Kick-off: cordless tracked pool cleaning robot

Owners of private pools want a clean pool without a cable to untangle or a hose to store. We will offer them a battery robot on tracks that cleans the floor, the walls and the waterline by itself. We plan 20,000 a year. It is a mid-priced product, so cost matters, but not at the expense of a leak in the second season.

What it must do:
- Clean pools of up to 120 m² and 3 m deep. Sealed parts meet IP68 at that depth.
- Run 6 hours on a floor programme. Climbing may shorten that.
- Charge within 5 hours from our bought-in charger: 25.2 V, 3 A, with a two-pin M12 x 1 plug.
- Hold back dirt down to 180 microns, and carry at least 2.5 litres of it, 1 kg when wet.
- Let the owner empty it without tools and without turning the robot over.

Limits:
- At most 500 mm long, 450 wide and 300 high, everything included.
- At most 11 kg dry. One person lifts it out of the water by hand while it is still draining; allow 150 N on the grip.
- It lives in chlorinated water and dries in full sun.

Safety and use:
- A child's finger must not reach the pump through its outlet: probes 18 and 19 of IEC 61032.
- The owner can switch it off under water. It stops by itself when it leaves the water.
- The programme is chosen on land, on the robot or from a phone.

Service: a workshop must be able to clear the pump without taking the running gear apart. The owner does not change the battery.

Processes and suppliers are open. Please come back with a layout, the load cases, and an honest list of what still has to be tested.

**Design reasoning**

**What the pool asks**

Three cases set the design. On the floor it must last 6 hours. On a wall it must carry its own wet weight and still press on the tiles. At the edge it hangs from one hand, full of water, with 150 N on the grip.

To climb, it should only just sink. I aim for 0.5 kg of wet weight, 5 N, and estimate 7 N for climbing with drag. A pump that blows upward through the roof supplies the force toward the wall.

**Where box, basket and brush go**

The dirt must come out without tipping the robot, so a drawer underneath is out. The basket lifts out through a lid on top. I could lay it flat over the electronics: at 200 x 210 mm it would be about 60 mm deep for 2.5 litres, and fit under the 300 mm limit. But the inlet would then have to climb round the box, and the wet dirt would sit high. I stand the basket behind the box instead, 114 x 200 x 160 mm, directly over the intake.

A brush of 120 mm wholly ahead of the tracks would make the robot about 550 mm long, against 500 allowed. So the brush lies between the front wheels, its axis 39 mm ahead of theirs.

**One motor per side, for track and brush**

A separate brush motor needs another sealed shaft and another driver. I let each track motor turn its own half of the brush. A 24-tooth pinion drives a loose idler of 44 on the front axle. That drives a double gear of 26 on the brush, which drives a ring of 96 inside the wheel. All are module 1.5. The centres agree because 44 + 26 = 96 - 26.

The gearmotor gives 1.4 N m at 74 rpm on 22.2 V. The wheel turns at 74 x 24/96 = 18.5 rpm, and with 48 teeth of 11 mm pitch the robot travels 9.8 m/min. The brush turns at 68 rpm in the same sense as the wheels, and sweeps dirt back to the intake.

Climbing needs 3.5 N per track at 84 mm radius, or 0.3 N m. The wheel has about 3 N m after gear losses and the brush's 0.5 N m. The reserve is for grit and stiff tracks; on a wall the tracks slip first. Current is limited to 1.75 A, about twice the rated 0.9 A, so a jam puts 2.7 N m on the motor shaft. Its two flats would then press at 48 MPa, too much for a plastic pinion, so a sintered stainless hub spreads the torque over a hexagon.

**Tracks without a tensioner**

A sprung tensioner adds a pivot and a spring on each side, in sandy water. I mould the TPU track about 0.5 % short (4.8 mm in 1,012) and stretch it over the wheels. Gears, wheels and bushings are acetal, lubricated by the pool.

**The hull as suction chamber**

Ducts from basket to pump would take room from both. I let the whole hull be the suction chamber and close its seams: 0.05 mm at screwed lands, 0.1 at slip fits, 0.2 round the lid's tail. The lid's front edge keeps 0.3 mm, and a slit of 0.35 mm round the outlet lets trapped air out. The remaining slits are estimated at 610 mm² against 3,270 mm² of inlet windows. So 3,270/3,880, some 85 %, goes through a clean basket.

The four-bladed propeller is 68 mm across, with 62 mm pitch. At 2,400 rpm it could move 28 m³/h unhindered; I count on 18. Through the free area of the grille, about 2,230 mm², that leaves at 2.2 m/s and pushes with 5 kg/s x 2.2 = 11 N. After losses I expect about 10 N pressing it to the wall.

The grille's slots are 4.4 mm wide. Slots of 6.5 mm would stop probe 18 but let in probe 19, which is 5.6 mm thick and 44 mm long. It would end about 1 mm short of the blades, and might touch the smooth hub above them. The wider slots would give 2,500 mm² and about 19 m³/h, but hardly more push: if the pump's pressure falls evenly with its flow, the narrower jet makes up for the lost water by its speed.

**One dry box**

Three separately sealed motors would mean sealed leads between them. One box of PP-GF30 holds both drives, battery and board, with the pump motor under its cover. Only three shafts leave it, each through two lip seals. At 3 m the water presses on the cover with 0.113 x 0.196 m² x 29 kPa, about 650 N, which helps to close the gasket. The gasket is a 3 mm silicone cord in a 2.4 mm groove, under 16 screws. A relief valve opens outward at 0.3 bar if a cell vents.

The charger fixes six cells in series. On the floor I allow 36 W, so the pump, which takes 58 W at full speed, must run slower there. Three strings give 173 Wh, which lasts 4.8 hours at that rate. Four give 231 Wh and 6.4 hours. Climbing, the motors take 2 x 0.9 + 2.6 A, close to 100 W, and the pack lasts 2.3 hours.

**Lifting and draining**

The handle is at the nose, so the robot hangs tail down and drains through twelve slots with rubber flaps near the tail. A pocket about 84 mm wide under the bar makes room for four fingers. Each foot of the bar has a 4.2 mm screw through a 5 mm seat in the shell, for 75 N.

**Pieces and processes**

At 20,000 a year, moulds pay for nearly everything. Outer skins are ASA, for the sun; the chassis is ABS; the lid is clear polycarbonate. Visible walls are 2 to 3 mm, and most ribs and bosses have at least 0.6° of draft. Tracks, flaps and gasket are moulded, filter cloth is die cut, and brush axles are sawn from stainless hexagon and turned. Motors, seals, cells, connectors and screws are bought.

**Leads and switches**

No cable crosses a moving joint. The charging lead and the panel's lead plug into sealed M12 connectors on the box, with enough slack to lift the top 100 mm. The power key works under water and puts the motor drivers to sleep by wire. Two stainless probes tell the controller when they fall dry. With the lid open, nothing else would stop the pump by itself. So a magnet in the lid keeps a sealed reed switch under the top cover closed, 8 mm away; when the lid opens, the switch stops the pump by wire. The touch key works on land only; the controller has Bluetooth for the phone.

**Assembly and service**

The chassis takes flaps, ballast and floats, then the finished box with its pump, then the basket. The brush rollers follow from below, then gears, wheels and tracks from the sides. The top, built up with handle, panel and lid, goes on last with seven screws from below. It therefore comes off first, with the running gear in place; three more screws free the grille over the pump. The price is that the battery lies under the drive motors, so a workshop changes the box as a unit.

**Check against the brief**

The changes named below are not yet in the model: it still has the present pump, cells, shafts and pinion holes, and lacks the soft lips.

- Size: met, about 435 x 390 x 258 mm over turning fins, wheel covers and roof, against 500 x 450 x 300.
- Mass: 9.5 kg estimated, against 11; to be weighed.
- 120 m²: a 277 mm brush path at 9.8 m/min covers it in about 45 minutes per pass. Real coverage to be tested.
- 6 hours: 6.4 by calculation with new cells, only 7 % in hand on an assumed 36 W. Ageing will use that up, and the diode in the charging line keeps the cells just short of full. Before release it needs cells of higher capacity, as far as the charging time allows, or a thriftier floor programme; to be tested on aged cells, as is the suction with the pump slowed.
- Charging: 10.4 Ah at 3 A is 3.5 of the 5 hours, plus the final taper; to be tested. The plug fits: the socket has two pins and an M12 x 1 thread.
- Dirt: 106 x 192 x 158 mm inside, less 0.14 litres for the inlet, is 3 litres against 2.5, met. The door's clip under 1 kg is to be tested.
- 180 microns: met by the cloth, missed for the robot as a whole. Some 15 % of the flow enters through gaps in the hull, such as the 0.95 mm round each pinion, and is not filtered. Before release every gap wider than 0.18 mm needs a soft lip. The one round the outlet must open outward, as wet filter cloth there could hold the trapped air and keep the robot afloat. Still to be worked out are the lips' shapes, and how those on the turning pinions stand up to grit.
- Emptying: met, by latch, lid and bail, all worked by hand from above.
- Walls and waterline: to be tested with an empty basket, as 7 N on 10 N of pressing force needs a friction of 0.7 on wet tiles, and with less a stronger pump; missed with a full one. A kilogram of sand still weighs about 6 N under water, and with that on board I do not expect it to climb: 7 + 6 = 13 N, on the same 10 N. Question to the buyer: may it do the walls first, with the basket empty? If not, it needs a stronger pump before release, which presses with 10 x 13/7, about 19 N, and empties the battery sooner.
- IP68 at 3 m: to be tested. Under gear load and pressure the pinion is estimated to shift 0.85 mm in a clearance of 0.95. The 0.1 mm left is too little for moulding tolerances, so the holes must grow or the box be held more stiffly. A dry second season isn't shown: grit under the seals can groove the soft 316 shafts. They need a hard coating or sleeves, and an endurance run in sandy water.
- 150 N on the grip: to be tested. The foot screws enter the bar by only 8.5 mm, point included. Their hold is still to be calculated; if it falls short, the bar's bosses must reach further down round the screws, as the skin above leaves no room for longer ones.
- Finger probes: met at the outlet by size, as even probe 19, at 5.6 mm, is thicker than the 4.4 mm slots; to be tested with the probes pressed on. When the lid opens, its switch stops the pump; how soon the blades stand still is to be tested.
- Switching off under water and stopping in air: provided, to be tested.
- Programme choice on robot and phone: provided.
- Sun and chlorine: to be tested, with the heat of the cells in the closed box.
- Pump access: met, seven screws for the top and three for the grille.
- Cost: not costed; moulds and bought parts must be priced before release, and the buyer asked for a target.

design.py (build123d, millimetres) builds the pieces and their assembly, and ends with product, the parts list, where each made piece names the folder of its shop programs. Its other words: bodies: what moves as one, the first standing still; joins: how the copies of a body hold; joints: a tree, each at 0 in the pose drawn; stops: copies that meet at the end of a range; couples: gears, screws, belts and cables; rolls: how it runs on the floor; springs: their two ends; cables: drawn only; order: each copy with the way it comes from, and how far; show: about six seconds of the product at work; along: threaded on before the wire is fixed; slings: cloth or cord fast to two bodies; limbs: a latch, tab or flap that bends as part of its piece; yearly: how many are made in a year; spec: the ratings, loads, sizes and flows of such a product; drives: what moves each axis; tools: tool points with their payload. Part 1 of 3:

FILE: design.py
"""Cordless tracked pool cleaner. Brush and handle are at the front, toward -x."""

import functools
import math

from build123d import *


WALL = 2.5
DRAFT = 0.6  # least draft, on ribs, bosses and bores
CUT = Mode.SUBTRACT
SIDES = (-1, 1)  # left, right

# Running gear. Its heights count outward from the axle seats of the chassis.
AXLE_X, AXLE_Z = 121, 93.5
SEAT_Y = 144  # gives a width of 390
TRACK_IN, TRACK_OUT = 4, 44
TRACK_TEETH, WHEEL_TEETH, CLEATS = 92, 48, 56
TOOTH_PITCH = 4 * AXLE_X / (TRACK_TEETH - WHEEL_TEETH)
PITCH_R = WHEEL_TEETH * TOOTH_PITCH / math.tau
ROOT_R, BELT_IN_R, BELT_OUT_R = 78.2, 82.5, 85.5  # the band bends about its middle, which lies on the pitch circle
TRACK_SHORT = 1.2  # at each end: the wheels stretch the track by 0.5 %, about 25 N in each run
TRACK_RUN = 2 * (AXLE_X - TRACK_SHORT)
RIM_IN_R, RIM_FLANGE_R, RIM_END = 75.1, 84, 44.3
WEB_IN, WEB_OUT, HUB_END = 24, 26.5, 36
FRONT_TURN, REAR_TURN = 172.5, 0
SPOKES = 3
COVER_R, COVER_RIM, COVER_DISH, COVER_TOP, POCKET_FLOOR, COVER_WALL = 80, 50, 43, 51, 39, 2
PAD_SEAM = 50.3
HOOKS, HOOK_R, HOOK_W, HOOK_BARB = 4, 20.6, 9, 0.8
STUB_D, STUB_RIBS, STUB_END, BUSH_D, BUSH_FLANGE, BUSH_END, DISC_T, PLAY = 19.4, 6, 27, 24, 3, 36.4, 2.6, 0.3
PLATE_X, PLATE_Z, PLATE_ARC_R, PLATE_FACE, PLATE_WALL, PLATE_SEAT = 92, 84, 85, 50.5, 2.2, 17
PLUG_Z, PLUG_D, PLUG_SEAT, WELL_D = 51, 16, 39, 13

# Gear train: pinion, idler on the front axle, double brush gear, ring in the front wheel
MODULE, BACKLASH, FACE = 1.5, 0.25, 8
PINION_TEETH, IDLER_TEETH, BRUSH_TEETH, RING_TEETH = 24, 44, 26, 96
MESH_IN, MESH_OUT = 4.5, 15.5  # where the inner and the outer teeth begin
BRUSH_ANGLE, PINION_ANGLE = 222, 10  # about the front axle
BRUSH_ARM, PINION_ARM = MODULE * (RING_TEETH - BRUSH_TEETH) / 2, MODULE * (IDLER_TEETH + PINION_TEETH) / 2
BRUSH_X, BRUSH_Z = -AXLE_X + BRUSH_ARM * math.cos(math.radians(BRUSH_ANGLE)), AXLE_Z + BRUSH_ARM * math.sin(math.radians(BRUSH_ANGLE))
MOTOR_X, MOTOR_Z = -AXLE_X + PINION_ARM * math.cos(math.radians(PINION_ANGLE)), AXLE_Z + PINION_ARM * math.sin(math.radians(PINION_ANGLE))
JOURNAL_D, BEARING_D, BEARING_IN, BEARING_CATCH, BEARING_KEY = 15, 20, -5.2, -4.1, 3
PINION_HUB, PINION_HOLE, DRIVE_HEX, DRIVE_HUB_L, DRIVE_HUB_FLATS = 16.6, 18.5, 11.2, 12.5, 6.12

# Brush halves: three finned skins and a PVA ring on two core cups
RING_R = 58.4  # dry, it touches the floor; soaked, it swells by 1.2 and presses on it
FIN_R, FINS = 60.3, 12  # the floor bends each long fin by 1.9 as it passes
CORE_R, CORE_L, BRUSH_IN, SKIN_L, SKINS, CORE_KEYS = 35, 65, 8.5, 32, 3, 3
SKIN_SHORT = 0.6  # a skin is moulded this much smaller in radius, so that it grips the core's narrow end too
HEX, PIVOT_D, PIVOT_L, BRUSH_AXLE_IN, BRUSH_AXLE_OUT = 8, 7, 7.5, 0.4, 163
HANGER_Z, HANGER_SCREW_X, HANGER_W = 111.5, 24, 7.5

# The hull is the pump's suction chamber. Its screwed seams close on lands, and the others are close fits,
# so that some 85 % of the flow come through intake and basket
SEAM_GAP, SLIP_GAP, SWING_GAP = 0.05, 0.1, 0.2

# Chassis
NOSE_X, TAIL_X, SIDE_Y, FLOOR_Z, CORNER_R, END_DRAFT = -205, 185.5, 143, 14, 28, 2
SEAM_R, SEAM_FRONT_Z, SEAM_REAR_Z, SEAM_LAND = 88, 122, 156, 2
TUNNEL_R, TUNNEL_LIP_Z, TAIL_R = 62, 111, 84
CHANNEL_X, CHANNEL_Y, LEDGE_Z = (-32, 54, 144), 134, 174
NOSE_WELL, NOSE_WELL_Z = (-196, 0), 126  # a driver reaches it between the brush halves
SHELL_SLOT = 1.2  # the shell's seats and screw holes are this much longer than wide
GIRDER_Y, GIRDER_Z, GIRDER_T, BRACE_PITCH, BRACE_END, BRACE_Z = 97, 52, 2, 8, 135, 34  # water drains past the braces' ends
INTAKE_X, INTAKE_W, INTAKE_L, INTAKE_TOP = 68.5, 29, 156, 34
SKIRT_FRONT, SKIRT_SLIT, SKIRT_END, SKIRT_BACK, SKIRT_Y, SKIRT_T, SKIRT_Z = 40, 76, 112, 97.5, 95, 2, 3
DRAIN_X, DRAIN_Y, DRAIN_SLOTS, DRAIN_PITCH, DRAIN_STUD_X, DRAIN_Z = 126, 50, 6, 10, 106, 18.5
DRAIN_STUD_PITCH, DRAIN_FLAP_T, STUD_D, STUD_BARB = 24, 1.5, 4, 0.8
BALLAST_X, BALLAST_Y, BALLAST_Z, BALLAST_HOLES, BALLAST_T = 99, 122, 26, 40, 10
BALLAST_L, BALLAST_W = 62, 25
FLOAT_X, FLOAT_Y, FLOAT_Z, FLOAT_PEGS, FLOAT_SEAT = -140, 92, 176, 60, 146
SIDE_FLOAT_L, SIDE_FLOAT_W, SIDE_FLOAT_H = 66, 34, 70

# Shell, from nose to tail: rim x, y, z; knee inset, z; top edge x, y, z; how sharp the knee is
SHELL_ROWS = [
    (-206, 0, 119, 1, 175, -165, 0, 187, 0.15, 0),
    (-206, 40, 119, 1, 175, -165, 30, 187, 0.15, 0),
    (-206, 80, 119, 1, 175, -164, 58, 188, 0.15, 0),
    (-205.5, 114, 119, 1, 175, -158, 82, 192, 0.15, 0),
    (-198, 137, 126, 1, 178, -150, 99, 197, 0.1, 0),
    (-175, 146, 150, 1, 188, -137, 113, 204, 0, 0),
    (-135, 146, 174, 1, 203, -114, 121, 211, 0, 0),
    (-85, 146, 178, 1, 207, -85, 121, 213, 0, 0),
    (-45, 146, 178, 1, 207, -45, 120, 213.3, 0, 0),
    (-12, 146, 178, 1, 206, -12, 119, 213.3, 0, 0),
    (8, 146, 178, 3, 200, 8, 120, 207, 0, 0),
    (27, 146, 178, 5, 195, 27, 120, 202, 0, 0),
    (57, 146, 178, 9, 200, 57, 118, 209, 0.5, 0.5),
    (99, 146, 178, 13, 207, 99, 114, 217, 0.9, 2),
    (141, 146, 172, 17, 216, 138, 110, 225, 1, 3),
    (166, 145, 158, 19, 221, 154, 107, 224, 1, 3),
    (182, 132, 152, 14, 222, 161, 100, 223, 1, 2),
    (187.5, 106, 152, 7, 222, 163, 87, 223, 1, 0),
    (188, 52, 152, 6.5, 222, 164, 44, 223, 1, 0),
    (188, 0, 152, 6.5, 222, 164, 0, 223, 1, 0),
]
SHELL_WALL = 2.8
NOSE_PEG_Y, NOSE_PEG_Z = 46, 134
NOSE_FACET, NOSE_FACET_PIT = [(-211, 151), (-203.2, 152.5), (-205.5, 128)], (-206.5, 146)
TAIL_NOTCH = [(168, 240), (169.5, 213.5), (181, 203.5), (200, 203.5), (200, 240)]

# Tower of cowl and hood: a leaning front, and two flat flanks that lean in and taper rearward
TOWER_BASE, TOWER_TOP, TOWER_NOSE, TOWER_END = 181, 245, -168.5, 140
FLANK_Y, FLANK_AT, FLANK_LEAN, FLANK_TAPER, FRONT_LEAN = 118, (-30, 213), 15, 2, 34
COWL_SEAM = [(-152, 178), (-138.5, 203), (-127, 219), (-111, 236)]
CHEVRON, CHEVRON_PIT, CHEVRON_DEPTH, FLANK_WALL = [(34, 234.5), (80, 225.5), (30, 202.5)], (69, 223.8), 1.8, 3
HOOD_TABS = ((-75, 134), (95, 130))
DECK_SCREWS, COWL_SCREW, DECK_END = ((-92, 82), (8, 82)), (-129, 72), 19

# Roof of top cover and lid: x, half width, z of the edge, z of the crown, how far the crown falls to the knee. Widths
ROOF_ROWS = [
    (-192, 66, 180, 194, 2),
    (-183, 79, 187.5, 201.5, 3),
    (-176, 86, 196.5, 206.5, 2.5),
    (-165, 94, 207, 215.5, 2),
    (-144, 103, 220.5, 229.5, 2),
    (-134, 107, 225.5, 237, 2.5),
    (-114, 112, 233, 248, 3),
    (-100, 114, 236.5, 254, 3),
    (-85, 114, 239.3, 256, 3),
    (-59, 112.5, 241.4, 256.5, 3),
    (-17, 111, 240.4, 255.3, 3),
    (24, 110.5, 237.4, 253, 3.5),
    (49, 110.5, 234.4, 249.2, 3.5),
    (103, 110.5, 226.4, 239.3, 3.5),
    (148, 107.5, 218, 231, 3),
    (164, 106, 215, 230, 3),
    (190, 104, 210, 222.5, 2),
]
ROOF_BLEND = (-48, 22)  # between these the cover's round shoulder fills out to the section of the lid
HANDLE_NOSE, HANDLE_FOOT, FOOT_Z, GRIP_Z = -188.5, (-181, 53), 178.5, 190
FOOT_SEAT = 5  # under the handle's foot
GRIP_SCREW, GRIP_SEAT, HANDLE_RIB = (-165, 68), 201, -178
HAND_HOLE = (-168, -134, 56)  # front, back, half width
POCKET_FRONT, POCKET_HALF, POCKET_Z = -187, 43.5, 162  # room for four fingers under the handle, 22 to 31 high
BELLY_ROWS = [(-192, 176.8), (-183, 184.2), (-164, 197), (-149, 212), (-134, 221), (-108, 231)]
BROW_ROWS = [(-137, 62, 241), (-129, 65, 249), (-121, 66, 254), (-112, 66, 257.3), (-106, 65, 258.4), (-99, 63, 252.5)]
LID_SEAM = [(22.5, 256), (26.3, 247.5), (27, 241.3), (33, 236.3), (33, 226)]
LID_END, LID_GAP, LID_WALL, LID_OPEN = 182.5, 0.3, 2.6, 98
LID_HALF, SWING_R, SLOT_H = 108, 13, 9.2  # half its width between the fins; its tail edge is an arc about the hinge; the top of the lugs' slots
LID_HINGE, LUG_Y, LUG_W, PIN_D, PIN_L = (174.5, 212), 92, 4.2, 3, 16
LID_RIBS = (42, 59, 76, 93, 110)
LATCH_X, LATCH_Z, LATCH_W, LATCH_TRAVEL, LATCH_SCREW = 19.5, 236, 12, 5.5, (52, 17)
LATCH_BACK, SPRING_L, SPRING_D, KEEPER_Z = 56, 14, 5, 245
LID_SWITCH, LID_MAGNET, SENSOR = (14, 49, 248), (36, 49, 245), (14, 23, 6)  # the middle of their glued tops, and the size of both
SWITCH_LEAD_D, SWITCH_LEAD = 3, (-74, 29)  # where the switch's lead enters the panel
LEAD_IN, LEAD_RIBS, LEAD_PITCH, LEAD_T = 25, 3, 9, 1.8  # the ribs under the latch's nose lean this far from upright
PANEL_X, PANEL_L, PANEL_W, PANEL_TOP, PANEL_FOOT, PANEL_SCREW_Y = -82, 30, 84, 257.6, 243, 49
PANEL_BOARD_Z, KEY_Y, KEY_D, KEY_RIM_D, TOUCH_Y, TOUCH_D = 251.5, 26, 11, 17, -4, 14
PORT_X, PORT_Z, PORT_Y, PORT_D = -34, 228, -119.1, 12
CAP_R, CAP_L, CAP_LOBES, CAP_Y, STRAP_TURN = 14.6, 17, 10, -122.2, 222
CAP_STUD_D, CAP_STUD_HEAD, TETHER_T, TETHER_R = 4.6, 7.2, 1, 17.3
CAP_BORE, CAP_THREAD, CAP_PITCH, CAP_SLEEVE, CAP_GRIP = 21.2, 12, 1, 3.7, 9  # the thread of an M12 connector, IEC 61076-2
SOCKET_COLLAR, SOCKET_FLATS, SOCKET_SEAT = 14, 16, 0.8

# Pump
PUMP_X, OUTLET_R, OUTLET_Z = -22, 42, 258
GRILLE_HUB, GRILLE_RINGS, GRILLE_BAR = 12, 3, 1.8
IMPELLER_R, BLADES, BLADE_PITCH, IMPELLER_Z = 34, 4, 62, 196
DUCT_R, DUCT_Z, DUCT_JOINT, DUCT_SCREW_R, DUCT_SCREWS, DUCT_FOOT = 35, 193, 221, 47, 3, 218.5
PUMP_FACE, PUMP_D, PUMP_L, PUMP_PCD, PUMP_SHAFT = 178, 45, 64, 32, 33

# Sealed box and what it holds
BOX_FRONT, BOX_BACK, BOX_Y, BOX_Z, BOX_RIM, BOX_WALL, BOX_R = -95, 18, 98, 21.5, 152, 3.5, 9
GASKET_D, GROOVE_W, GROOVE_H, GASKET_OUT, FLANGE_OUT, RIM_SCREW_OUT = 3, 3.8, 2.4, 0.4, 12.5, 7.8
BOX_POSTS, BOX_POST_Z, SPIGOT_D, SPIGOT_H = ((-66, 86), (-6, 86)), 52, 7, 1.5
COLLAR_Y, MOUNT_T, MOUNT_NOSE, MOUNT_SCREWS = 110, 4, 28.5, (34, 46)
MOTOR_D, MOTOR_L, MOTOR_PCD, MOTOR_SCREWS, MOTOR_SHAFT = 37, 78, 31, 4, 28
SHAFT_D, SHAFT_FLAT, FLAT_L, SEAL_D, SEAL_T, SEAL_SEAT = 8, 6, 13, 16, 4, 3.5
CELL_D, CELL_L, CELL_COLUMNS, CELL_LAYERS, BATTERY_X, BATTERY_Z = 18.6, 70, 8, 3, -36, 26.5
BATTERY_TOP = BATTERY_Z + CELL_D * (1 + (CELL_LAYERS - 1) * math.sin(math.pi / 3))
PAD_T, CLAMP_Z = 3, 79.3
BOARD_X, BOARD_Z, BOARD_L, BOARD_W, BOARD_T, BOARD_HOLES = -19, 90, 60, 176, 1.6, (50, 72)
BULKHEADS, VALVE, PROBES = ((-34, -70), (-79, -30)), (-79, 30), ((-42, 32), (-34, 66))
GLANDS = (*BULKHEADS, VALVE)
# Sockets on the main board, from its middle
SOCKETS = {"left phases": (-22, -49), "left halls": (-24, -66), "right phases": (-22, 49), "right halls": (-24, 66), "pump phases": (21, -23), "pump halls": (23, 23),
           "battery": (-22, 24), "charger": (-22, -24), "panel": (24, -72), "probes": (24, 66)}
CABLE_D, PLUG_TAIL = 4.8, (28, 30)  # the two leads from the top, and where they enter their angled plugs

# Basket
BASKET_X, BASKET_Z, BASKET_L, BASKET_W, BASKET_H, BASKET_R, BASKET_WALL, BASKET_DRAFT = 99, 28.2, 114, 200, 160, 10, 2, 1.5
MESH_T, MESH_LAP, MESH_R, DOOR_T, CHIMNEY_H, BAIL_H = 0.3, 5, 3, 2.2, 22, 42
PANE_TOP, END_PANES, SIDE_PANES, TOP_PANES = BASKET_H - 10, 83, 41, (50, 85)
INLET_STUD_X, INLET_STUD_PITCH, INLET_FLAP_T, INLET_PLATE_T, INLET_HINGE, CLIP_Z = -44, 34, 1, 3, 3.2, 20
DOOR_HINGE, KNUCKLE_Y, DOOR_OPEN = (-64, 3.6), 60, 272

# Thread-forming screws of A4 stainless: pilot, clearance and boss
SMALL, MEDIUM, LARGE = 2.9, 3.5, 4.2
PILOT = {SMALL: 2.4, MEDIUM: 2.9, LARGE: 3.5}  # at the mouth
CLEAR = {SMALL: 3.3, MEDIUM: 3.9, LARGE: 4.6}
BOSS = {SMALL: 6.4, MEDIUM: 7.6, LARGE: 8.8}
PILOT_POINT, PILOT_TIP = 3, 1  # the tapered end of a large pilot under the outer skin


def lean(length, angle=DRAFT):
    return length * math.tan(math.radians(angle))


def polar(r, angle):
    return r * math.cos(math.radians(angle)), r * math.sin(math.radians(angle))


def both(*places):
    """Each place (x, y, ...) on the left and on the right; one in the middle counts once."""
    return [(x, side * y, *rest) for x, y, *rest in places for side in (SIDES if y else (1,))]


def shape(points, plane=Plane.XY, radius=0):
    """A sketch of straight lines, its corners rounded."""
    face = Face(Wire.make_polygon(points))
    return plane * (face.fillet_2d(radius, face.vertices()) if radius else face)


def oblong(x0, x1, half, radius, z=0, y=0):
    return shape([(x0, y - half), (x1, y - half), (x1, y + half), (x0, y + half)], Plane.XY.offset(z), radius)


def disc(d, z=0):
    return Face(Wire.make_circle(d / 2, Plane.XY.offset(z)))


def turn(points, mode=Mode.ADD):
    """Revolves a profile of (radius, height) about z."""
    return revolve(shape(points, Plane.XZ), Axis.Z, mode=mode)


def peg(d, height, mode=Mode.ADD, angle=DRAFT):
    """A drafted boss, or a cored hole, from each location up (or down, if height is negative); d is at the location."""
    end, way = d / 2 - lean(abs(height), angle), (0 if height > 0 else 180, 0, 0)
    seat = (Align.CENTER, Align.CENTER, Align.MIN)
    if angle:
        return Cone(d / 2, end, abs(height), rotation=way, align=seat, mode=mode)
    return Cylinder(d / 2, abs(height), rotation=way, align=seat, mode=mode)


def skin_pilot(screw, depth):
    """A pilot from each location up into a boss under the outer skin. A large one ends in a point, which leaves that skin its wall."""
    shank = depth - PILOT_POINT if screw == LARGE else depth
    peg(PILOT[screw], shank, CUT)
    if screw == LARGE:
        with Locations((0, 0, shank)):
            Cone(PILOT[screw] / 2 - lean(shank), PILOT_TIP / 2, PILOT_POINT, align=(Align.CENTER, Align.CENTER, Align.MIN), mode=CUT)


def block(x0, x1, y0, y1, z0, z1, angle=DRAFT, radius=0):
    """A drafted block, rib or pocket, that narrows from z0 toward z1."""
    t, half, y = lean(abs(z1 - z0), angle), abs(y1 - y0) / 2, (y0 + y1) / 2
    ends = oblong(x0, x1, half, radius, z0, y), oblong(x0 + t, x1 - t, half - t, radius and radius - t, z1, y)
    return Solid.make_loft([end.outer_wire() for end in ends], ruled=True)


def across(edges, half=200):
    """A side view of points or edges, drawn right across the robot."""
    wire = Wire(edges) if isinstance(edges[0], Edge) else Wire.make_polygon(edges)
    return Solid.extrude(Plane.XZ.offset(-half) * Face(wire), (0, -2 * half, 0))


def lines(*points):
    return [Edge.make_line(a, b) for a, b in zip(points, points[1:])]


def smooth(rows, count, columns=1):
    """Evenly spaced rows on curves that pass through the given ones and never overshoot them."""
    steps = [math.dist(a[:columns], b[:columns]) for a, b in zip(rows, rows[1:])]
    rates = [[(v - u) / h for u, v in zip(a, b)] for a, b, h in zip(rows, rows[1:], steps)]
    slopes = [rates[0], *([2 * p * q / (p + q) if p * q > 0 else 0 for p, q in zip(a, b)] for a, b in zip(rates, rates[1:])), rates[-1]]
    out = []
    for i in range(count):
        s, k = i * sum(steps) / (count - 1), 0
        while k < len(steps) - 1 and s > steps[k]:
            s, k = s - steps[k], k + 1
        t, h = s / steps[k], steps[k]
        out.append([(1 + 2 * t) * (1 - t) ** 2 * a + t * (1 - t) ** 2 * h * p + t * t * (3 - 2 * t) * b + t * t * (t - 1) * h * q
                    for a, b, p, q in zip(rows[k], rows[k + 1], slopes[k], slopes[k + 1])])
    return out


def read(rows, x, column=1):
    """A column of rows at x, between the two nearest."""
    a, b = next(((a, b) for a, b in zip(rows, rows[1:]) if x <= b[0]), rows[-2:])
    return a[column] + (b[column] - a[column]) * (x - a[0]) / (b[0] - a[0])


def outboard(side, x, z, angle=0, y=SEAT_Y):
    """A place on the left or right whose z points outward; angle counts from rearward toward up."""
    return Plane((x, side * y, z), (1, 0, 0), (0, side, 0)).location * Rot(0, 0, -side * angle)


# ---------------------------------------------------------------- Skin


def flank(x, z):
    return FLANK_Y - lean(z - FLANK_AT[1], FLANK_LEAN) - lean(x - FLANK_AT[0], FLANK_TAPER)


def tower_outline(z, inset=0):
    nose = TOWER_NOSE + lean(z - TOWER_BASE, FRONT_LEAN)
    bend = nose + 52 - lean(z - TOWER_BASE, 11)
    nose, end = nose + inset / math.cos(math.radians(FRONT_LEAN)), TOWER_END + (20 if inset else -lean(z - TOWER_BASE, 1))
    at = lambda x, side: Vector(x, side * (flank(x, z) - inset / math.cos(math.radians(FLANK_LEAN))), z)
    corners = [Edge.make_bezier((nose, side * 46, z), at(nose, side), at(bend, side), weights=[1, 0.8, 1]) for side in SIDES]
    return Wire([*lines((nose, -46, z), (nose, 46, z)), corners[1], *lines(at(bend, 1), at(end, 1), at(end, -1), at(bend, -1)), corners[0]])


@functools.cache
def tower(inset=0):
    past = 2 if inset else 0
    return Solid.make_loft([tower_outline(z, inset) for z in (TOWER_BASE - past, TOWER_TOP + past)], ruled=True)


def tower_room(gap):
    """The opening in the shell that the tower fills."""
    return tower(-gap) & block(-200, TOWER_END + gap, -150, 150, 170, 250, 0)


def shoulder(row, depth):
    """The shell's profile at one row, that far under its surface: the plane, and rim, handle, knee, handle and top edge in it. The top edge runs on into the tower."""
    x, y, z, knee_in, knee_z, top_x, top_y, top_z, sharp, hollow = row
    top = Vector(top_x, top_y, top_z - 3)
    if top_x < TOWER_END:
        top = tower_outline(top.Z, -0.95).closest_points(top)[0]
    way = Vector(top.X - x, top.Y - y if y > 1e-6 else 0, 0)
    a, k, c = Vector(0, z), Vector(knee_in, knee_z), Vector(way.length, top_z)
    low, high = (Vector(d.Y, -d.X).normalized() for d in (k - a, c - k))
    a, k, c = a + Vector(depth / low.X, 0), k + (low + high) * (depth / (1 + low.dot(high))), c + Vector(0, depth / high.Y)
    under, over = (a + k) / 2, (k + c) / 2
    knee = (under + over) / 2 * (1 - sharp) + k * sharp
    return Plane((x, y, 0), way, way.cross(Vector(0, 0, 1))), (a, under + Vector(hollow, 0), knee, over, c + (c - over).normalized() * 4.5)


@functools.cache
def shell_band(inside=False):
    """The shell's wall on the right side; or, with inside, all that lies under the middle of that wall."""
    sections = []
    for row in smooth(SHELL_ROWS, 48, 2):
        plane, p = shoulder(row, SHELL_WALL / 2 if inside else 0)
        if inside:
            p = (*p[:4], p[4] + (p[4] - p[3]).normalized())
        edges = [Edge.make_bezier(*p[:3]), Edge.make_bezier(*p[2:])]
        if inside:
            edges += lines(p[4], (p[4].X, 105), (p[0].X, 105), p[0])
        else:
            q = shoulder(row, SHELL_WALL)[1][::-1]
            edges += [*lines(p[4], q[0]), Edge.make_bezier(*q[:3]), Edge.make_bezier(*q[2:]), *lines(q[4], p[0])]
        sections.append(plane * Wire(edges))
    return Solid.make_loft(sections)


def under_seam(gap=0):
    """All that lies under the seam between chassis and shell, which arches over the tracks."""
    r, top = SEAM_R + gap, AXLE_Z + SEAM_R + gap
    arcs = []
    for side, z in zip(SIDES, (SEAM_FRONT_Z + gap, SEAM_REAR_Z + gap)):
        low = math.degrees(math.asin((z - AXLE_Z) / r))
        arcs.append([(side * (AXLE_X + u), AXLE_Z + v) for u, v in (polar(r, a) for a in (90, 45 + low / 2, low))])
    (_, _, front), (_, _, rear) = arcs
    return across([*(Edge.make_three_point_arc(*arc) for arc in arcs), *lines((-AXLE_X, top), (AXLE_X, top)),
                   *lines(rear, (300, rear[1]), (300, -60), (-300, -60), (-300, front[1]), front)])


ROOF = smooth(ROOF_ROWS, 56)


def edge_z(x):
    return read(ROOF, x, 2)


@functools.cache
def under_edge(lift=0):
    """All that lies under the roof's edge."""
    line = [(r[0], r[2] + lift) for r in ROOF]
    return across([Edge.make_spline(line), *lines(line[-1], (300, line[-1][1]), (300, 120), (-300, 120), (-300, line[0][1]), line[0])])


def arch(rows, wall=0, side_lean=32, corner=24):
    """A smooth body through rows of x, half width, edge z, crown z and fall; it runs on past the edge. With wall, the room in it.
    A row may end in a lean and a corner of its own."""
    sections, usual = [], (side_lean, corner)
    for k, (x, half, edge, crown, fall, *own) in enumerate(rows):
        side_lean, corner = own or usual
        a, b = rows[max(k - 1, 0)], rows[min(k + 1, len(rows) - 1)]
        rate = lambda column: (b[column] - a[column]) / (b[0] - a[0])
        up, tilt = math.copysign(1, crown - edge), lean(1, side_lean)
        half -= wall * math.hypot(1, tilt, rate(1) + up * tilt * rate(2))
        crown -= up * wall * math.hypot(1, rate(3))
        foot, knee, past = edge - up * (2 + wall / 2), crown - up * fall, 2 + wall / 2
        knee_y = half - tilt * up * (knee - edge)
        rise = fall * corner / knee_y * up
        peak = 2 * crown - knee - 2 * rise
        right = [(x, half + tilt * past, foot), (x, knee_y, knee), (x, knee_y - corner, knee + 2 * rise)]
        left = [(x, -y, z) for x, y, z in right]
        sections.append(Wire([Edge.make_bezier(*right), Edge.make_bezier(right[2], (x, 0, peak), left[2]), Edge.make_bezier(*left[::-1]), *lines(left[0], right[0])]))
    return Solid.make_loft(sections)


@functools.cache
def roof(wall=0):
    start, end = ROOF_BLEND
    return arch([(*r, 32 - 26 * full, 24 - 10 * full) for r in ROOF if r[0] < LID_SEAM[-1][0] + 14
                 for t in [min(max((r[0] - start) / (end - start), 0), 1)] for full in [t * t * (3 - 2 * t)]], wall)


@functools.cache
def brow(wall=0):
    return arch([(x, half, edge_z(x) - 2, top, 2) for x, half, top in smooth(BROW_ROWS, 12)], wall, 25, 20)


@functools.cache
def belly(wall=0):
    keel = smooth(BELLY_ROWS, 30)
    return arch([(x, half - 0.6, edge, read(keel, x), 1) for x, half, edge, _, _ in ROOF if x < keel[-1][0]], wall, 25, 12)


@functools.cache
def lid_roof(wall=0):
    """The lid's body: steep skirts, which deepen at the tail."""
    return arch([(x, max(half, LID_HALF), edge - max(0, (x - TOWER_END) / 3.2), crown, fall) for x, half, edge, crown, fall in ROOF if x > 12], wall, 6, 14)


def hand_hole(grow=0, down=False):
    front, back, half = HAND_HOLE
    z0, z1 = (170, 250) if down else (250, 170)
    return block(front - grow - 1, back + grow + 1, -half - grow, half + grow, z0, z1, 1, 13 + grow)


def behind_nose(inset=0, way=1):
    """What lies behind the handle's front face, which leans back from the roof's edge."""
    x, z = HANDLE_NOSE + inset, edge_z(HANDLE_NOSE)
    return across([(x - way * lean(20, 4), z - 20), (x + way * lean(90, 4), z + 90), (300, z + 90), (300, z - 20)])


def ahead_of(seam, shift=0):
    points = [(x + shift, z) for x, z in sorted(seam, key=lambda p: p[1])]
    return across([(points[0][0], 150), *points, (points[-1][0], 280), (-300, 280), (-300, 150)])


def swing(r, lift=0):
    """The arc about the lid's hinge on which its tail meets the shell."""
    return [(LID_HINGE[0] + u, LID_HINGE[1] + v + lift) for u, v in (polar(r, angle) for angle in (-72, -55, -38))]


def lid_room():
    """The opening that the lid's tail needs between the shell's fins."""
    arc = swing(SWING_R + SWING_GAP)
    side_view = across([Edge.make_three_point_arc(*arc), *lines(arc[2], (200, arc[2][1]), (200, 250), (130, 250), (130, 192), (arc[0][0] - 3, 192), arc[0])])
    half = LID_HALF + SWING_GAP + lean(50)
    return side_view & block(TOWER_END - 2, 205, -half, half, 252, 190)


def hand_pocket(grow=0):
    return block(POCKET_FRONT - grow, HAND_HOLE[1] + 0.9 + grow, -POCKET_HALF - grow, POCKET_HALF + grow, 240, POCKET_Z - grow, 1, 10 + grow)


def under_nose(depth):
    """What lies that far under the top of the shell's nose."""
    plane, profile = shoulder(SHELL_ROWS[0], depth)
    knee, handle, top = ((plane.origin.X + p.X, p.Y) for p in profile[2:])
    return across([Edge.make_bezier(knee, handle, top), *lines(top, (-120, top[1]), (-120, 150), (knee[0], 150), knee)])


def shell_bosses():
    """x, y, z of the foot, the screw, and how deep the boss is cored."""
    return [*((x, CHANNEL_Y, LEDGE_Z - 1, LARGE, depth) for x, depth in zip(CHANNEL_X, (30, 23, 19.5))), (*NOSE_WELL, NOSE_WELL_Z - 1, LARGE, 38.5),
            *((x, y, TOWER_BASE + WALL, MEDIUM, depth) for (x, y), depth in zip(HOOD_TABS, (20, 21)))]


def lug_slab():
    """The drafted sides of a hinge lug."""
    half = LUG_W / 2 + lean(LID_HINGE[1] - 150)
    return block(160, 200, LUG_Y - half, LUG_Y + half, 150, 226)


def make_shell():
    x, z = LID_HINGE
    with BuildPart() as bosses:
        for bx, by, bz, screw, _ in shell_bosses():
            with Locations((bx, by, bz)):
                peg(BOSS[screw], 48, angle=-DRAFT)
            if by:
                add(block(bx - 1.2, bx + 1.2, by, 150, 225, TOWER_BASE + WALL + 1))
        add(block(NOSE_X - 5, NOSE_WELL[0], -1.1, 1.1, 160, NOSE_WELL_Z + 7))
        with Locations((*HANDLE_FOOT, FOOT_Z)):
            peg(13.6, 10, angle=-2)
        # Step that closes the fin behind the lid's tail
        (x0, z0), (x1, z1), (x2, z2) = TAIL_NOTCH[:3]
        extrude(shape([(x0 - WALL, z0), (x1 - WALL, z1 - 1), (x2 - 1, z2 - WALL), (190, z2 - WALL), (190, z0)], Plane.XZ.offset(-106)), 40, dir=(0, 1, 0))
        # Cheek that closes it beside the hood's end and the lid's skirt
        add(block(TOWER_END - 20, TOWER_END + 2.5, 106, 113.4, 230, 215.5))
        add(block(TOWER_END, 190, 106, LID_HALF + 3, 230, 190) & across([(TOWER_END, 216), (x2 - 2, 196), (195, 196), (195, 235), (TOWER_END, 235)]))
        add(shell_band(inside=True), mode=Mode.INTERSECT)
    with BuildPart() as shell:
        add(shell_band())
        add(under_seam(SEAM_GAP), mode=CUT)
        add(bosses.part)
        for opening in (tower_room(SLIP_GAP), hand_pocket(WALL + SLIP_GAP), across(TAIL_NOTCH), lid_room()):
            add(opening, mode=CUT)
        for bx, by, bz, screw, depth in shell_bosses():
            with Locations((bx, by, bz)):
                skin_pilot(screw, depth)
        # Seat of the handle's foot
        with Locations((*HANDLE_FOOT, FOOT_Z)):
            peg(13.6, -FOOT_SEAT, angle=2)
            peg(13.6, 1.5, angle=30)
            peg(9, 6, CUT, -2)
            peg(CLEAR[LARGE], -FOOT_SEAT - 1, CUT)
        # Hinge lug on the tail wall; its blade fills the slot in the lid
        with BuildPart():
            with BuildSketch(Plane.XZ.offset(-LUG_Y)):
                with Locations((x, z)):
                    Polygon((-3.5, -2), (7, -26), (9.2, -26), (8.2, -11), (6.8, -11), (6.6, 6.6), (4.8, 8), (-3, 2.5), align=None)
                    Circle(4.2)
                    Circle(PIN_D / 2 - 0.03, mode=CUT)
            extrude(amount=LUG_W, both=True)
            add(lug_slab(), mode=Mode.INTERSECT)
        # Hole for a peg of the nose cap
        with Locations(Plane.YZ.offset(NOSE_X - 5).location * Pos(NOSE_PEG_Y, NOSE_PEG_Z)):
            peg(4.2, 12, CUT, 0)
        mirror(about=Plane.XZ)
        # Notch for the seat of the charging socket
        add(block(PORT_X - 15.6, PORT_X + 15.6, PORT_Y - SLIP_GAP, PORT_Y + 10, 205, 220, 0), mode=CUT)
    return shell.part


def deck_seat(x, y):
    """A cup in the deck that centres a boss of the top cover"""
    floor = edge_z(x) - 2.5
    add(Solid.make_cone(6.3, 6.5, 12, Plane((x, y, floor - 3))) & under_edge(-1))
    with Locations((x, y, floor)):
        peg(BOSS[MEDIUM] + 0.5, 8, CUT, -1)
        peg(CLEAR[MEDIUM], -4, CUT, 0)


def make_cowl():
    """It holds the pocket for the hand, which reaches under the handle through the shell's nose"""
    with BuildPart() as room:
        add(tower(WALL) & under_edge(-SEAM_GAP - WALL))
        add(hand_pocket(WALL), mode=CUT)
    with BuildPart() as cowl:
        add(tower() & under_edge(-SEAM_GAP))
        add(ahead_of(COWL_SEAM, -SEAM_GAP) + (hand_pocket(WALL + 0.2) & under_edge(-WALL - 1)), mode=Mode.INTERSECT)
        add(room.part, mode=CUT)
        add(hand_pocket(WALL) & under_nose(0.3))
        add(hand_pocket(), mode=CUT)
        with Locations((HAND_HOLE[1] - 8, 0, POCKET_Z)):
            peg(2.5, -WALL, CUT, 0)  # drain
        for x, y in both(COWL_SCREW):
            deck_seat(x, y)
    return cowl.part


def on_flank(side, x, z, depth=0):
    return x, side * (flank(x, z) - depth), z


def archway(r, y, top, foot):
    """A round-topped outline about the charging port, in the plane at y."""
    arc = Edge.make_three_point_arc((-r, top - r), (0, top), (r, top - r))
    return Plane((PORT_X, y, 0), (1, 0, 0), (0, -1, 0)) * Face(Wire([arc, *lines((r, top - r), (r + 0.5, foot), (-r - 0.5, foot), (-r, top - r))]))


def make_hood():
    with BuildPart() as hood:
        add(tower() & under_edge(-SEAM_GAP))
        add(ahead_of(COWL_SEAM, SEAM_GAP), mode=CUT)
        # Upright seat of the charging socket on the left flank
        loft([archway(14.5, PORT_Y, edge_z(PORT_X) - 0.9, 203), archway(19, PORT_Y + 10, edge_z(PORT_X) - 0.6, 203)], ruled=True)
        add(tower(FLANK_WALL) & under_edge(-SEAM_GAP - WALL), mode=CUT)
        # Mouth of the basket well, and ways for the outlet and the panel
        mouth = [(x, flank(x, edge_z(x)) - 4.6) for x in (DECK_END, TOWER_END + 5)]
        extrude(shape([*mouth, *((x, -y) for x, y in mouth[::-1])], Plane.XY.offset(205)), 50, dir=(0, 0, 1), mode=CUT)
        with Locations((PUMP_X, 0, 225)):
            peg(2 * DUCT_R + 7, 25, CUT, 0)
        extrude(oblong(PANEL_X - 16, PANEL_X + 16, PANEL_SCREW_Y + 7, 6, 225), 25, mode=CUT)
        # The sunken arrow on each flank
        for side in SIDES:
            loft([Face(Wire.make_polygon([on_flank(side, x, z, -0.05) for x, z in CHEVRON])), Vertex(*on_flank(side, *CHEVRON_PIT, CHEVRON_DEPTH))], ruled=True, mode=CUT)
        for x, y in both(*DECK_SCREWS):
            deck_seat(x, y)
        # Tabs under the shell's bosses
        for side in SIDES:
            for x, y in HOOD_TABS:
                add(block(x - 8, x + 8, side * (flank(x, TOWER_BASE) - 2), side * (y + 5), TOWER_BASE, TOWER_BASE + WALL))
        with Locations(*both(*((x, y, TOWER_BASE) for x, y in HOOD_TABS))):
            peg(CLEAR[MEDIUM], WALL, CUT, 0)
        # Room for the socket's flange, two ribs that hold it by its flats, and its hole
        extrude(archway(11, PORT_Y + WALL, PORT_Z + 10.4, 205), 16, dir=(0, 1, 0), mode=CUT)
        for side in SIDES:
            add(block(*sorted(PORT_X + side * u for u in (SOCKET_FLATS / 2 + 0.05, 12)), PORT_Y + 1, PORT_Y + WALL + 2.6, PORT_Z + 8, PORT_Z - 6))
        with Locations(outboard(-1, PORT_X, PORT_Z, y=-PORT_Y)):
            peg(SOCKET_COLLAR + 0.3, -4, CUT, 0)
    return hood.part


def sensor_ribs(x, y, foot):
    """Two ribs on which the lid's switch or its magnet is glued."""
    return [block(x - 6, x + 6, y + way * 8 - 0.9, y + way * 8 + 0.9, 254, foot) for way in SIDES]


def cover_bosses():
    return [*both(*((x, y, edge_z(x) - 2.5, MEDIUM, depth) for (x, y), depth in zip((*DECK_SCREWS, COWL_SCREW), (15.8, 13.4, 11.2)))),
            *both((*HANDLE_FOOT, GRIP_Z, LARGE, 9.3), (*GRIP_SCREW, GRIP_SEAT + 2, SMALL, 8.1), (PANEL_X, PANEL_SCREW_Y, PANEL_FOOT + 2, SMALL, 8.2))]


@functools.cache
def cover_body(wall=0):
    """The top cover as a solid; with wall, the room under it."""
    with BuildPart() as body:
        add(roof(wall))
        add(brow(wall) & across([(HAND_HOLE[1] - 2 + wall, 200), (HAND_HOLE[1] - 0.5 + wall, 270), (-90, 270), (-90, 200)]))
        add(behind_nose(wall), mode=Mode.INTERSECT)
        add(hand_hole(wall), mode=CUT)
        # The raised collar of the outlet
        collar = shape([(0, 243), (OUTLET_R + 2 - wall, 243), (OUTLET_R - wall, OUTLET_Z - wall), (0, OUTLET_Z - wall)], Plane.XZ)
        collar = collar.fillet_2d(3.5 - wall, collar.vertices().group_by(Axis.Z)[-1].sort_by(Axis.X)[-1:])
        revolve(Pos(PUMP_X, 0, -wall / 5) * collar, Axis((PUMP_X, 0, 0), (0, 0, 1)))
    return body.part


def cover_windows():
    """For the outlet and the panel. The slit round the outlet lets the trapped air out as the robot sinks."""
    return [Solid.make_cylinder(DUCT_R + WALL + 0.35, 30, Plane.XY.offset(240).shift_origin((PUMP_X, 0, 240))),
            block(PANEL_X - PANEL_L / 2, PANEL_X + PANEL_L / 2, -PANEL_W / 2, PANEL_W / 2, 246, 262, 0, 8)]


def make_top_cover():
    with BuildPart() as bosses:
        for x, y, z, screw, _ in cover_bosses():
            with Locations((x, y, z)):
                peg(BOSS[screw], 32, angle=-DRAFT)
        for x, y in both(HANDLE_FOOT):
            add(block(x - 6, x, y - 3.4, y + 3.4, GRIP_Z + 12, GRIP_Z))
        # A rib along the handle's bar, and a web that ties the boss in each arm to the roof
        add(block(HANDLE_RIB - 1.1, HANDLE_RIB + 1.1, -HANDLE_FOOT[1], HANDLE_FOOT[1], GRIP_Z + 20, GRIP_Z + 1))
        for x, y in both(GRIP_SCREW):
            add(block(x - 10, x, y - 2.8, y + 2.8, GRIP_SEAT + 14, GRIP_SEAT + 2.3))
        # Keeper of the lid's latch
        add(block(LATCH_X - 1.5, LATCH_X + 3.5, -LATCH_W, LATCH_W, 256, KEEPER_Z))
        add(sensor_ribs(*LID_SWITCH))
        # The bosses reach below the roof's edge, into the grip and onto their seats in hood and cowl
        in_grip = (block(-187, -174, -HANDLE_FOOT[1] - 6, HANDLE_FOOT[1] + 6, 180, 196),
                   block(GRIP_SCREW[0] - 6, GRIP_SCREW[0] + 5, -GRIP_SCREW[1] - 5, GRIP_SCREW[1] + 5, GRIP_SEAT, GRIP_SEAT + 6.5))
        seats = [block(x - 5, x + 5, y - 5, y + 5, z - 3, z + 3) for x, y, z, screw, _ in cover_bosses() if screw == MEDIUM]
        add(cover_body(WALL / 2).fuse(*in_grip, *seats), mode=Mode.INTERSECT)
    with BuildPart() as cover:
        add(cover_body())
        add([cover_body(WALL), under_edge()], mode=CUT)
        add(ahead_of(LID_SEAM, -LID_GAP / 2), mode=Mode.INTERSECT)
        add(bosses.part)
        add(cover_windows(), mode=CUT)
        for x, y, z, screw, depth in cover_bosses():
            with Locations((x, y, z)):
                skin_pilot(screw, depth)
    return cover.part


@functools.cache
def grip_body(wall=0):
    return (belly(wall) & behind_nose(wall + 0.3, -1)) - hand_hole(wall, down=True)


def make_handle_grip():
    with BuildPart() as grip:
        add(grip_body())
        add(grip_body(2), mode=CUT)
        add(under_edge(-SEAM_GAP), mode=Mode.INTERSECT)
        add(tower(-SLIP_GAP), mode=CUT)
        # A well in each arm for a screw into the top cover
        with BuildPart():
            with Locations(*both((*GRIP_SCREW, GRIP_SEAT + 2))):
                peg(10, -12, angle=-2)
            add(belly(1), mode=Mode.INTERSECT)
        with Locations(*both((*GRIP_SCREW, GRIP_SEAT))):
            peg(6.4, -12, CUT, -2)
            peg(CLEAR[SMALL], 2, CUT, 0)
        with Locations(*both((*HANDLE_FOOT, GRIP_Z))):
            peg(BOSS[LARGE], FOOT_Z - GRIP_Z)
            peg(BOSS[LARGE] + 0.6, 8, CUT, -1)
            peg(CLEAR[LARGE] + 0.2, FOOT_Z - GRIP_Z, CUT)
    return grip.part


@functools.cache
def lid_body(wall=0):
    return lid_roof(wall) & across([(0, 190), (LID_END + 1 - wall, 190), (LID_END - 1 - wall, 262), (0, 262)])


def under_lid(lift=0):
    """All that lies under the lid's edge, which drops behind the fins and ends in an arc about the hinge."""
    arc = swing(SWING_R, lift)
    x, z = TOWER_END, edge_z(TOWER_END) + lift + 0.3
    return under_edge(lift) - across([*lines((x, 240), (x, z), arc[0]), Edge.make_three_point_arc(*arc), *lines(arc[2], (400, arc[2][1]), (400, 240), (x, 240))], 210)


def lug_slot(side):
    """Room in the lid's tail for a lug of the shell."""
    x, z = LID_HINGE
    half = LUG_W / 2 + 0.3 + lean(SLOT_H + z - 195)
    return block(x + 1, x + 15, side * LUG_Y - half, side * LUG_Y + half, 195, z + SLOT_H)


def make_lid():
    x, z = LID_HINGE
    with BuildPart() as inside:
        for side in SIDES:
            # Knuckle, latch guide and its boss
            add(block(x - 5, x + 9, side * (LUG_Y + LUG_W / 2 + 0.4), side * (LUG_Y + 1.5 * LUG_W + 0.3), 232, z - 4.5))
            add(block(34, LATCH_BACK + SPRING_L + 1, side * LATCH_W, side * (LATCH_W + 2.2), 254, LATCH_Z - 0.3))
            add(block(LATCH_BACK + 7, LATCH_BACK + SPRING_L + 1, side * (SPRING_D / 2 + 0.2), side * (SPRING_D / 2 + 2), 254, LATCH_Z - 0.3))
            for over in (36.5, 52):
                add(block(over - 0.9, over + 0.9, side * (LATCH_W - 1.8), side * (LATCH_W + 1), 254, LATCH_Z + WALL + 0.2))
            for rib in LID_RIBS:
                add(block(rib - 0.9, rib + 0.9, side * 104, side * 112, edge_z(rib) + 16, edge_z(rib) + 1))
        add(block(LATCH_BACK + SPRING_L, LATCH_BACK + SPRING_L + 2.2, -LATCH_W - 2.2, LATCH_W + 2.2, 254, LATCH_Z - 0.3))
        with Locations(*both((*LATCH_SCREW, LATCH_Z - 0.3))):
            peg(BOSS[SMALL], 18, angle=-DRAFT)
        # Rib that holds the basket down
        add(block(BASKET_X - 0.9, BASKET_X + 0.9, -25, 25, 245, BASKET_Z + BASKET_H + BAIL_H + 0.6))
        add(sensor_ribs(*LID_MAGNET))
        add(lid_body(LID_WALL / 2), mode=Mode.INTERSECT)
    with BuildPart() as lid:
        add(lid_body())
        add([lid_body(LID_WALL), under_lid(), ahead_of(LID_SEAM, LID_GAP / 2)], mode=CUT)
        add(inside.part)
        # Thumb window, slots for the hinge lugs, pin holes
        extrude(oblong(33.8, 50.2 + LATCH_TRAVEL, LATCH_W - 1.7, 2, 243), 15, mode=CUT)
        for side in SIDES:
            add(lug_slot(side), mode=CUT)
            with Locations(outboard(side, x, z, y=LUG_Y)):
                peg(PIN_D + 0.25, 20, CUT, 0)
        with Locations(*both((*LATCH_SCREW, LATCH_Z - 0.3))):
            peg(PILOT[SMALL], 9, CUT)
    return lid.part


def nose_body(wall=0):
    """The bumper: a blunt prow with swept ends."""
    back = shape([(-88 + 2 * wall, 114 + wall), (88 - 2 * wall, 114 + wall), (100 - 2 * wall, 161.5 - wall), (-100 + 2 * wall, 161.5 - wall)], Plane.YZ.offset(-199 + bool(wall)), 7 - wall)
    tilt = Plane((-209.5 + wall, 0, 114), (0, 1, 0), (1, 0, lean(1, 4)))
    front = shape([(-76 + wall, 2 + wall), (76 - wall, 2 + wall), (88 - wall, 42.5 - wall), (-88 + wall, 42.5 - wall)], tilt, 6 - wall)
    return Solid.make_loft([back.outer_wire(), front.outer_wire()], ruled=True)


def behind_bumper(gap=0):
    """The shell's nose, which the cap lies on."""
    plane, profile = shoulder(SHELL_ROWS[0], -gap)
    low, handle, knee = ((plane.origin.X + p.X, p.Y) for p in profile[:3])
    return across([Edge.make_bezier(low, handle, knee), *lines(knee, (-150, knee[1]), (-150, 60), (low[0], 60), low)])


def make_nose_cap():
    with BuildPart() as cap:
        add(nose_body())
        add([nose_body(2), behind_bumper(0.03)], mode=CUT)
        # A sunken facet on each swept end
        for side in SIDES:
            on_end = lambda x, z, out: (x, side * (85 + lean(x + 211.7, 42) + lean(z - 146, 15) + out), z)
            loft([Face(Wire.make_polygon([on_end(x, z, 0.6) for x, z in NOSE_FACET])), Vertex(*on_end(*NOSE_FACET_PIT, -1))], ruled=True, mode=CUT)
        # Pegs that locate it for the ultrasonic weld
        with Locations(*(Plane.YZ.offset(NOSE_X - 5).location * Pos(side * NOSE_PEG_Y, NOSE_PEG_Z) for side in SIDES)):
            peg(4, 7.5)
    return cap.part


# ---------------------------------------------------------------- Running gear


def on_track(s):
    """The frame for s along the track's pitch line, rearward from the top middle; its y points outward, and its origin lies PITCH_R inside that line."""
    lap, s = divmod(s + TRACK_RUN / 2, TRACK_RUN + math.pi * PITCH_R)
    angle = math.degrees(max(s - TRACK_RUN, 0) / PITCH_R)
    return Rot(0, 0, 180 * lap) * Pos(min(s, TRACK_RUN) - TRACK_RUN / 2, 0) * Rot(0, 0, -angle)

def make_track():
    """As moulded: stretched over the wheels, its teeth have their pitch all round."""
    length = 2 * TRACK_RUN + math.tau * PITCH_R
    cleat = [(-3.5, BELT_OUT_R - 0.6), (3.5, BELT_OUT_R - 0.6), (1.9, AXLE_Z), (0.9, AXLE_Z), (0, AXLE_Z - 1.3), (-0.9, AXLE_Z), (-1.9, AXLE_Z)]
    gap = [(-2.3, ROOT_R - 0.5), (2.3, ROOT_R - 0.5), (1.4, BELT_IN_R), (-1.4, BELT_IN_R)]
    with BuildPart() as bevelled:
        with BuildSketch():
            SlotCenterToCenter(TRACK_RUN, 2 * AXLE_Z + 1)
        extrude(amount=(TRACK_OUT - TRACK_IN) / 2 + 1, both=True)
        chamfer(bevelled.faces().filter_by(Plane.XY).edges(), 3.5)
    with BuildPart() as track:
        with BuildSketch():
            SlotCenterToCenter(TRACK_RUN, 2 * BELT_OUT_R)
            SlotCenterToCenter(TRACK_RUN, 2 * ROOT_R, mode=CUT)
            with Locations(*(on_track(k * length / CLEATS) for k in range(CLEATS))):
                Polygon(*cleat, align=None)
            with Locations(*(on_track(k * length / TRACK_TEETH) for k in range(TRACK_TEETH))):
                Polygon(*gap, align=None, mode=CUT)
        extrude(amount=(TRACK_OUT - TRACK_IN) / 2, both=True)
        add(bevelled.part, mode=Mode.INTERSECT)
    return track.part


def gear(teeth, z=0, ring=False):
    """Involute teeth of 20 degrees, one of them on +x. With ring, the room inside a ring gear, which has a gap on +x."""
    pitch = MODULE * teeth / 2
    base = pitch * math.cos(math.radians(20))
    root, tip = (pitch - MODULE, pitch + 1.25 * MODULE) if ring else (pitch - 1.25 * MODULE, pitch + MODULE)
    involute = lambda r: math.tan(a := math.acos(min(base / r, 1))) - a
    width = math.pi * MODULE / 2 + (BACKLASH if ring else -BACKLASH) / 2
    half = lambda r: math.degrees(width / 2 / pitch + involute(pitch) - involute(r))
    edges = []
    for k in range(teeth):
        at = lambda r, side, k=k: (*polar(r, 360 * k / teeth + side * half(r)), z)
        start = max(root, base)
        edges += [Edge.make_three_point_arc(at(start, side), at(pitch, side), at(tip, side)) for side in SIDES]
        edges += [Edge.make_line(at(root, side), at(start, side)) for side in SIDES if start > root]
        edges += [Edge.make_line(at(tip, -1), at(tip, 1)), Edge.make_line(at(root, 1), at(root, -1, k + 1))]
    return Face(Wire(edges))


def bush_r(h):
    """The wheel bushing's outside, which has draft like the bores that run on it."""
    return BUSH_D / 2 - lean(h - BUSH_FLANGE)


def wheel(hub_in, ring):
    """A toothed drum with a flange that keeps the track on. The front one has a ring gear inside"""
    start, flange, bore = 1.5, TRACK_IN - 0.4, lambda h: bush_r(h) + PLAY / 2
    with BuildPart() as part:
        turn([(RIM_IN_R + 0.2, start), (RIM_FLANGE_R, start), (RIM_FLANGE_R, flange), (ROOT_R, flange), (ROOT_R - lean(RIM_END - flange), RIM_END),
              (RIM_IN_R + 0.1, RIM_END), (RIM_IN_R - 0.1, WEB_OUT), (15, WEB_OUT), (14.8, HUB_END), (bore(HUB_END), HUB_END),
              (bore(hub_in + 0.5), hub_in + 0.5), (bore(hub_in) + 0.5, hub_in), (14.75, hub_in), (15, WEB_IN), (RIM_IN_R - 0.05, WEB_IN)])
        tooth = [shape([(77, -1.6 + t), (BELT_IN_R - 0.2 - t, -1.2 + t), (BELT_IN_R - 0.2 - t, 1.2 - t), (77, 1.6 - t)], Plane.XY.offset(h)) for h in (flange, RIM_END) for t in [lean(h - flange)]]
        with PolarLocations(0, WHEEL_TEETH):
            add(Solid.make_loft([face.outer_wire() for face in tooth], ruled=True))
        with PolarLocations(0, 2 * HOOKS, 90 / HOOKS):
            add(block(14, RIM_IN_R + 1, -1, 1, WEB_OUT, HUB_END - 1))
        if ring:
            extrude(disc(2 * RIM_IN_R + 1, WEB_IN - FACE) - gear(RING_TEETH, WEB_IN - FACE, ring=True), FACE, dir=(0, 0, 1))
        # Windows for the cover's hooks, and holes that let the drum flood
        with PolarLocations(0, HOOKS):
            add(block(HOOK_R - 3, HOOK_R + 0.1, -HOOK_W / 2 - 0.3, HOOK_W / 2 + 0.3, WEB_IN - 1, WEB_OUT + 1, 0), mode=CUT)
        with Locations((0, 0, WEB_IN)), PolarLocations(52, 2 * HOOKS):
            peg(24, WALL, CUT, 0)
    return part.part


def make_front_wheel():
    return wheel(MESH_IN + FACE + 0.8, ring=True)


def make_rear_wheel():
    return wheel(BUSH_FLANGE + PLAY, ring=False)


def pad_outline(inner, outer, inner_half, outer_half, z, radius):
    tip = math.sqrt(outer ** 2 - outer_half ** 2)
    corners = (inner + 0.8, inner_half, z), (tip, outer_half, z), (tip, -outer_half, z), (inner + 0.8, -inner_half, z)
    face = Face(Wire([*lines(*corners[:2]), Edge.make_three_point_arc(corners[1], (outer, 0, z), corners[2]),
                      *lines(*corners[2:]), Edge.make_three_point_arc(corners[3], (inner, 0, z), corners[0])]))
    return face.fillet_2d(radius, face.vertices()).outer_wire()


def cover_face(w=0):
    """The wheel cover as a solid: a dish with a cone, three pads and three pockets. With w, the room behind it."""
    slant, low = w * math.sqrt(2), 30 - w
    with BuildPart() as pocket:
        rise = COVER_TOP + 2 - POCKET_FLOOR + w
        turn([(0, POCKET_FLOOR - w), (66 + slant - w, POCKET_FLOOR - w), (66 + slant - w + rise, COVER_TOP + 2), (0, COVER_TOP + 2)])
        vee = lambda apex, z: shape([(-apex, 0), (-apex - lean(75, 20), 75), (-95, 75), (-95, -75), (-apex - lean(75, 20), -75)], Plane.XY.offset(z))
        floor = 47.7 - (slant - w) * 1.06
        loft([vee(floor + 1.06, POCKET_FLOOR - w - 1), vee(floor - (rise + 1) * 1.06, COVER_TOP + 3)], ruled=True, mode=Mode.INTERSECT)
        if not w:
            fillet([edge for edge in pocket.edges() if edge.bounding_box().size.Z > 5 and abs(edge.center().Y) > 5], 2.2)
    with BuildPart() as face:
        with BuildSketch(Plane.XZ) as profile:
            Polygon((0, low), (COVER_R + 0.3 - w, low), (COVER_R - w, COVER_RIM - w), (77 - w / 2, COVER_RIM - w), (18.5 - w / 4, COVER_DISH - w),
                    (15.3 - w / 2, COVER_DISH + 0.9 - w), (6 - w / 3, COVER_TOP - w), (0, COVER_TOP - w), align=None)
            if not w:
                fillet(profile.vertices().filter_by(lambda v: v.X > 78 and v.Y > 40 or 5 < v.X < 7), 1.2)
        revolve(axis=Axis.Z)
        add([pocket.part.rotate(Axis.Z, 360 * k / SPOKES) for k in range(SPOKES)], mode=CUT)
        pad = Solid.make_loft([pad_outline(21 + w * 0.9, 79 - w * 1.1, 13.4 - w, 19 - w, COVER_DISH - 0.5 - w, 5.5 - w),
                               pad_outline(35 + w * 0.3, 77.5 - w, 11 - w * 0.9, 16.2 - w * 0.9, PAD_SEAM - w, 3.6 - w)], ruled=True)
        with PolarLocations(0, SPOKES):
            add(pad)
            if not w:
                add(Solid.extrude(Face(pad_outline(35.5, 77, 10.5, 15.7, PAD_SEAM, 3.1)), (0, 0, COVER_TOP - PAD_SEAM)))  # the pad's face stands on a seam
    return face.part


def make_wheel_cover():
    catch = WEB_IN - 0.1
    with BuildPart() as cover:
        add(cover_face())
        add(cover_face(COVER_WALL), mode=CUT)
        turn([(76, 20), (85, 20), (85, RIM_END), (76, RIM_END)], CUT)
        # Snap hooks. A ramp of 60 degrees behind each barb holds about 35 N, and lets the cover be prised off to change a track
        with BuildPart(mode=Mode.PRIVATE) as hook:
            tip, groove = HOOK_R + HOOK_BARB, WEB_OUT + 0.1
            extrude(shape([(HOOK_R - 1.6, COVER_DISH - 1), (HOOK_R - 1.35, catch - 3), (HOOK_R - 0.3, catch - 3), (tip, catch - 0.8), (tip, catch - 0.45), (HOOK_R, catch),
                           (HOOK_R, groove), (tip, groove), (tip + 0.2, COVER_DISH - 1)], Plane.XZ), HOOK_W, both=True)
            add(block(10, 30, -HOOK_W / 2 - 0.2, HOOK_W / 2 + 0.2, COVER_DISH, catch - 4), mode=Mode.INTERSECT)
        with PolarLocations(0, HOOKS):
            add(hook.part)
    return cover.part


def plate_dish(w=0):
    """What is sunk into the side plate: a cone about each wheel, and a facet from the top and from the bottom."""
    top = PLATE_FACE - w
    with BuildPart() as dish:
        half = [(PLATE_Z + 1, top + 1.5), (PLATE_Z - 5, top - 3), (PLUG_Z - 12, top - 13)]
        extrude(shape([*half, *((-y, z) for y, z in half[::-1])], Plane.YZ), PLATE_X + 5, both=True)
        with Locations((-AXLE_X, 0, top + 3), (AXLE_X, 0, top + 3)):
            peg(2 * (PLATE_ARC_R + 1.5 - 3 / 0.22), -18, CUT, -math.degrees(math.atan(1 / 0.22)))
    return dish.part


def make_side_plate():
    with BuildPart() as plate:
        with BuildSketch(Plane.XY.offset(30)) as outline:
            Rectangle(2 * PLATE_X, 2 * PLATE_Z)
            with Locations((-AXLE_X, 0), (AXLE_X, 0)):
                Circle(PLATE_ARC_R, mode=CUT)
        extrude(amount=PLATE_FACE - 30)
        add(plate_dish(), mode=CUT)
        with BuildPart(mode=CUT):
            add(block(-100, 100, -90, 90, 25, PLATE_FACE - PLATE_WALL, 0))
            add(plate_dish(PLATE_WALL), mode=CUT)
        # Runners that carry the track between the wheels
        for side in SIDES:
            add(block(-76, 76, side * (ROOT_R - 3), side * (ROOT_R - 0.7), PLATE_FACE - PLATE_WALL / 2, TRACK_IN + 12) - plate_dish(PLATE_WALL / 2))
        # Wells for the screws
        with BuildPart():
            with Locations(*both((0, PLUG_Z, PLUG_SEAT + 5))):
                peg(WELL_D + 6, PLATE_SEAT - PLUG_SEAT - 6)
            add(plate_dish(PLATE_WALL / 2) & block(-20, 20, -70, 70, PLUG_SEAT, 60, 0), mode=CUT)
        with Locations(*both((0, PLUG_Z, PLUG_SEAT))):
            peg(PLUG_D + 0.6, 8, CUT, -3)
            peg(WELL_D, PLATE_SEAT + WALL - PLUG_SEAT, CUT)
            peg(CLEAR[LARGE], -30, CUT, 0)
        with Locations(*both((0, PLUG_Z, PLATE_SEAT))):
            peg(BOSS[LARGE] + 0.4, -2, CUT, 0)
    return plate.part


def make_plug():
    """A ring on its shank grips the screw's well"""
    with BuildPart() as plug:
        turn([(0, 2.4), (PLUG_D / 2 - 0.8, 2.4), (PLUG_D / 2 - 0.2, 1.8), (PLUG_D / 2 - 0.2, 0), (WELL_D / 2 + 0.1, 0), (WELL_D / 2 + 0.08, -3),
              (WELL_D / 2 + 0.4, -3.6), (WELL_D / 2 + 0.4, -4.2), (WELL_D / 2 - 0.6, -7), (WELL_D / 2 - 1.8, -7), (WELL_D / 2 - 2, 0), (0, 0)])
    return plug.part
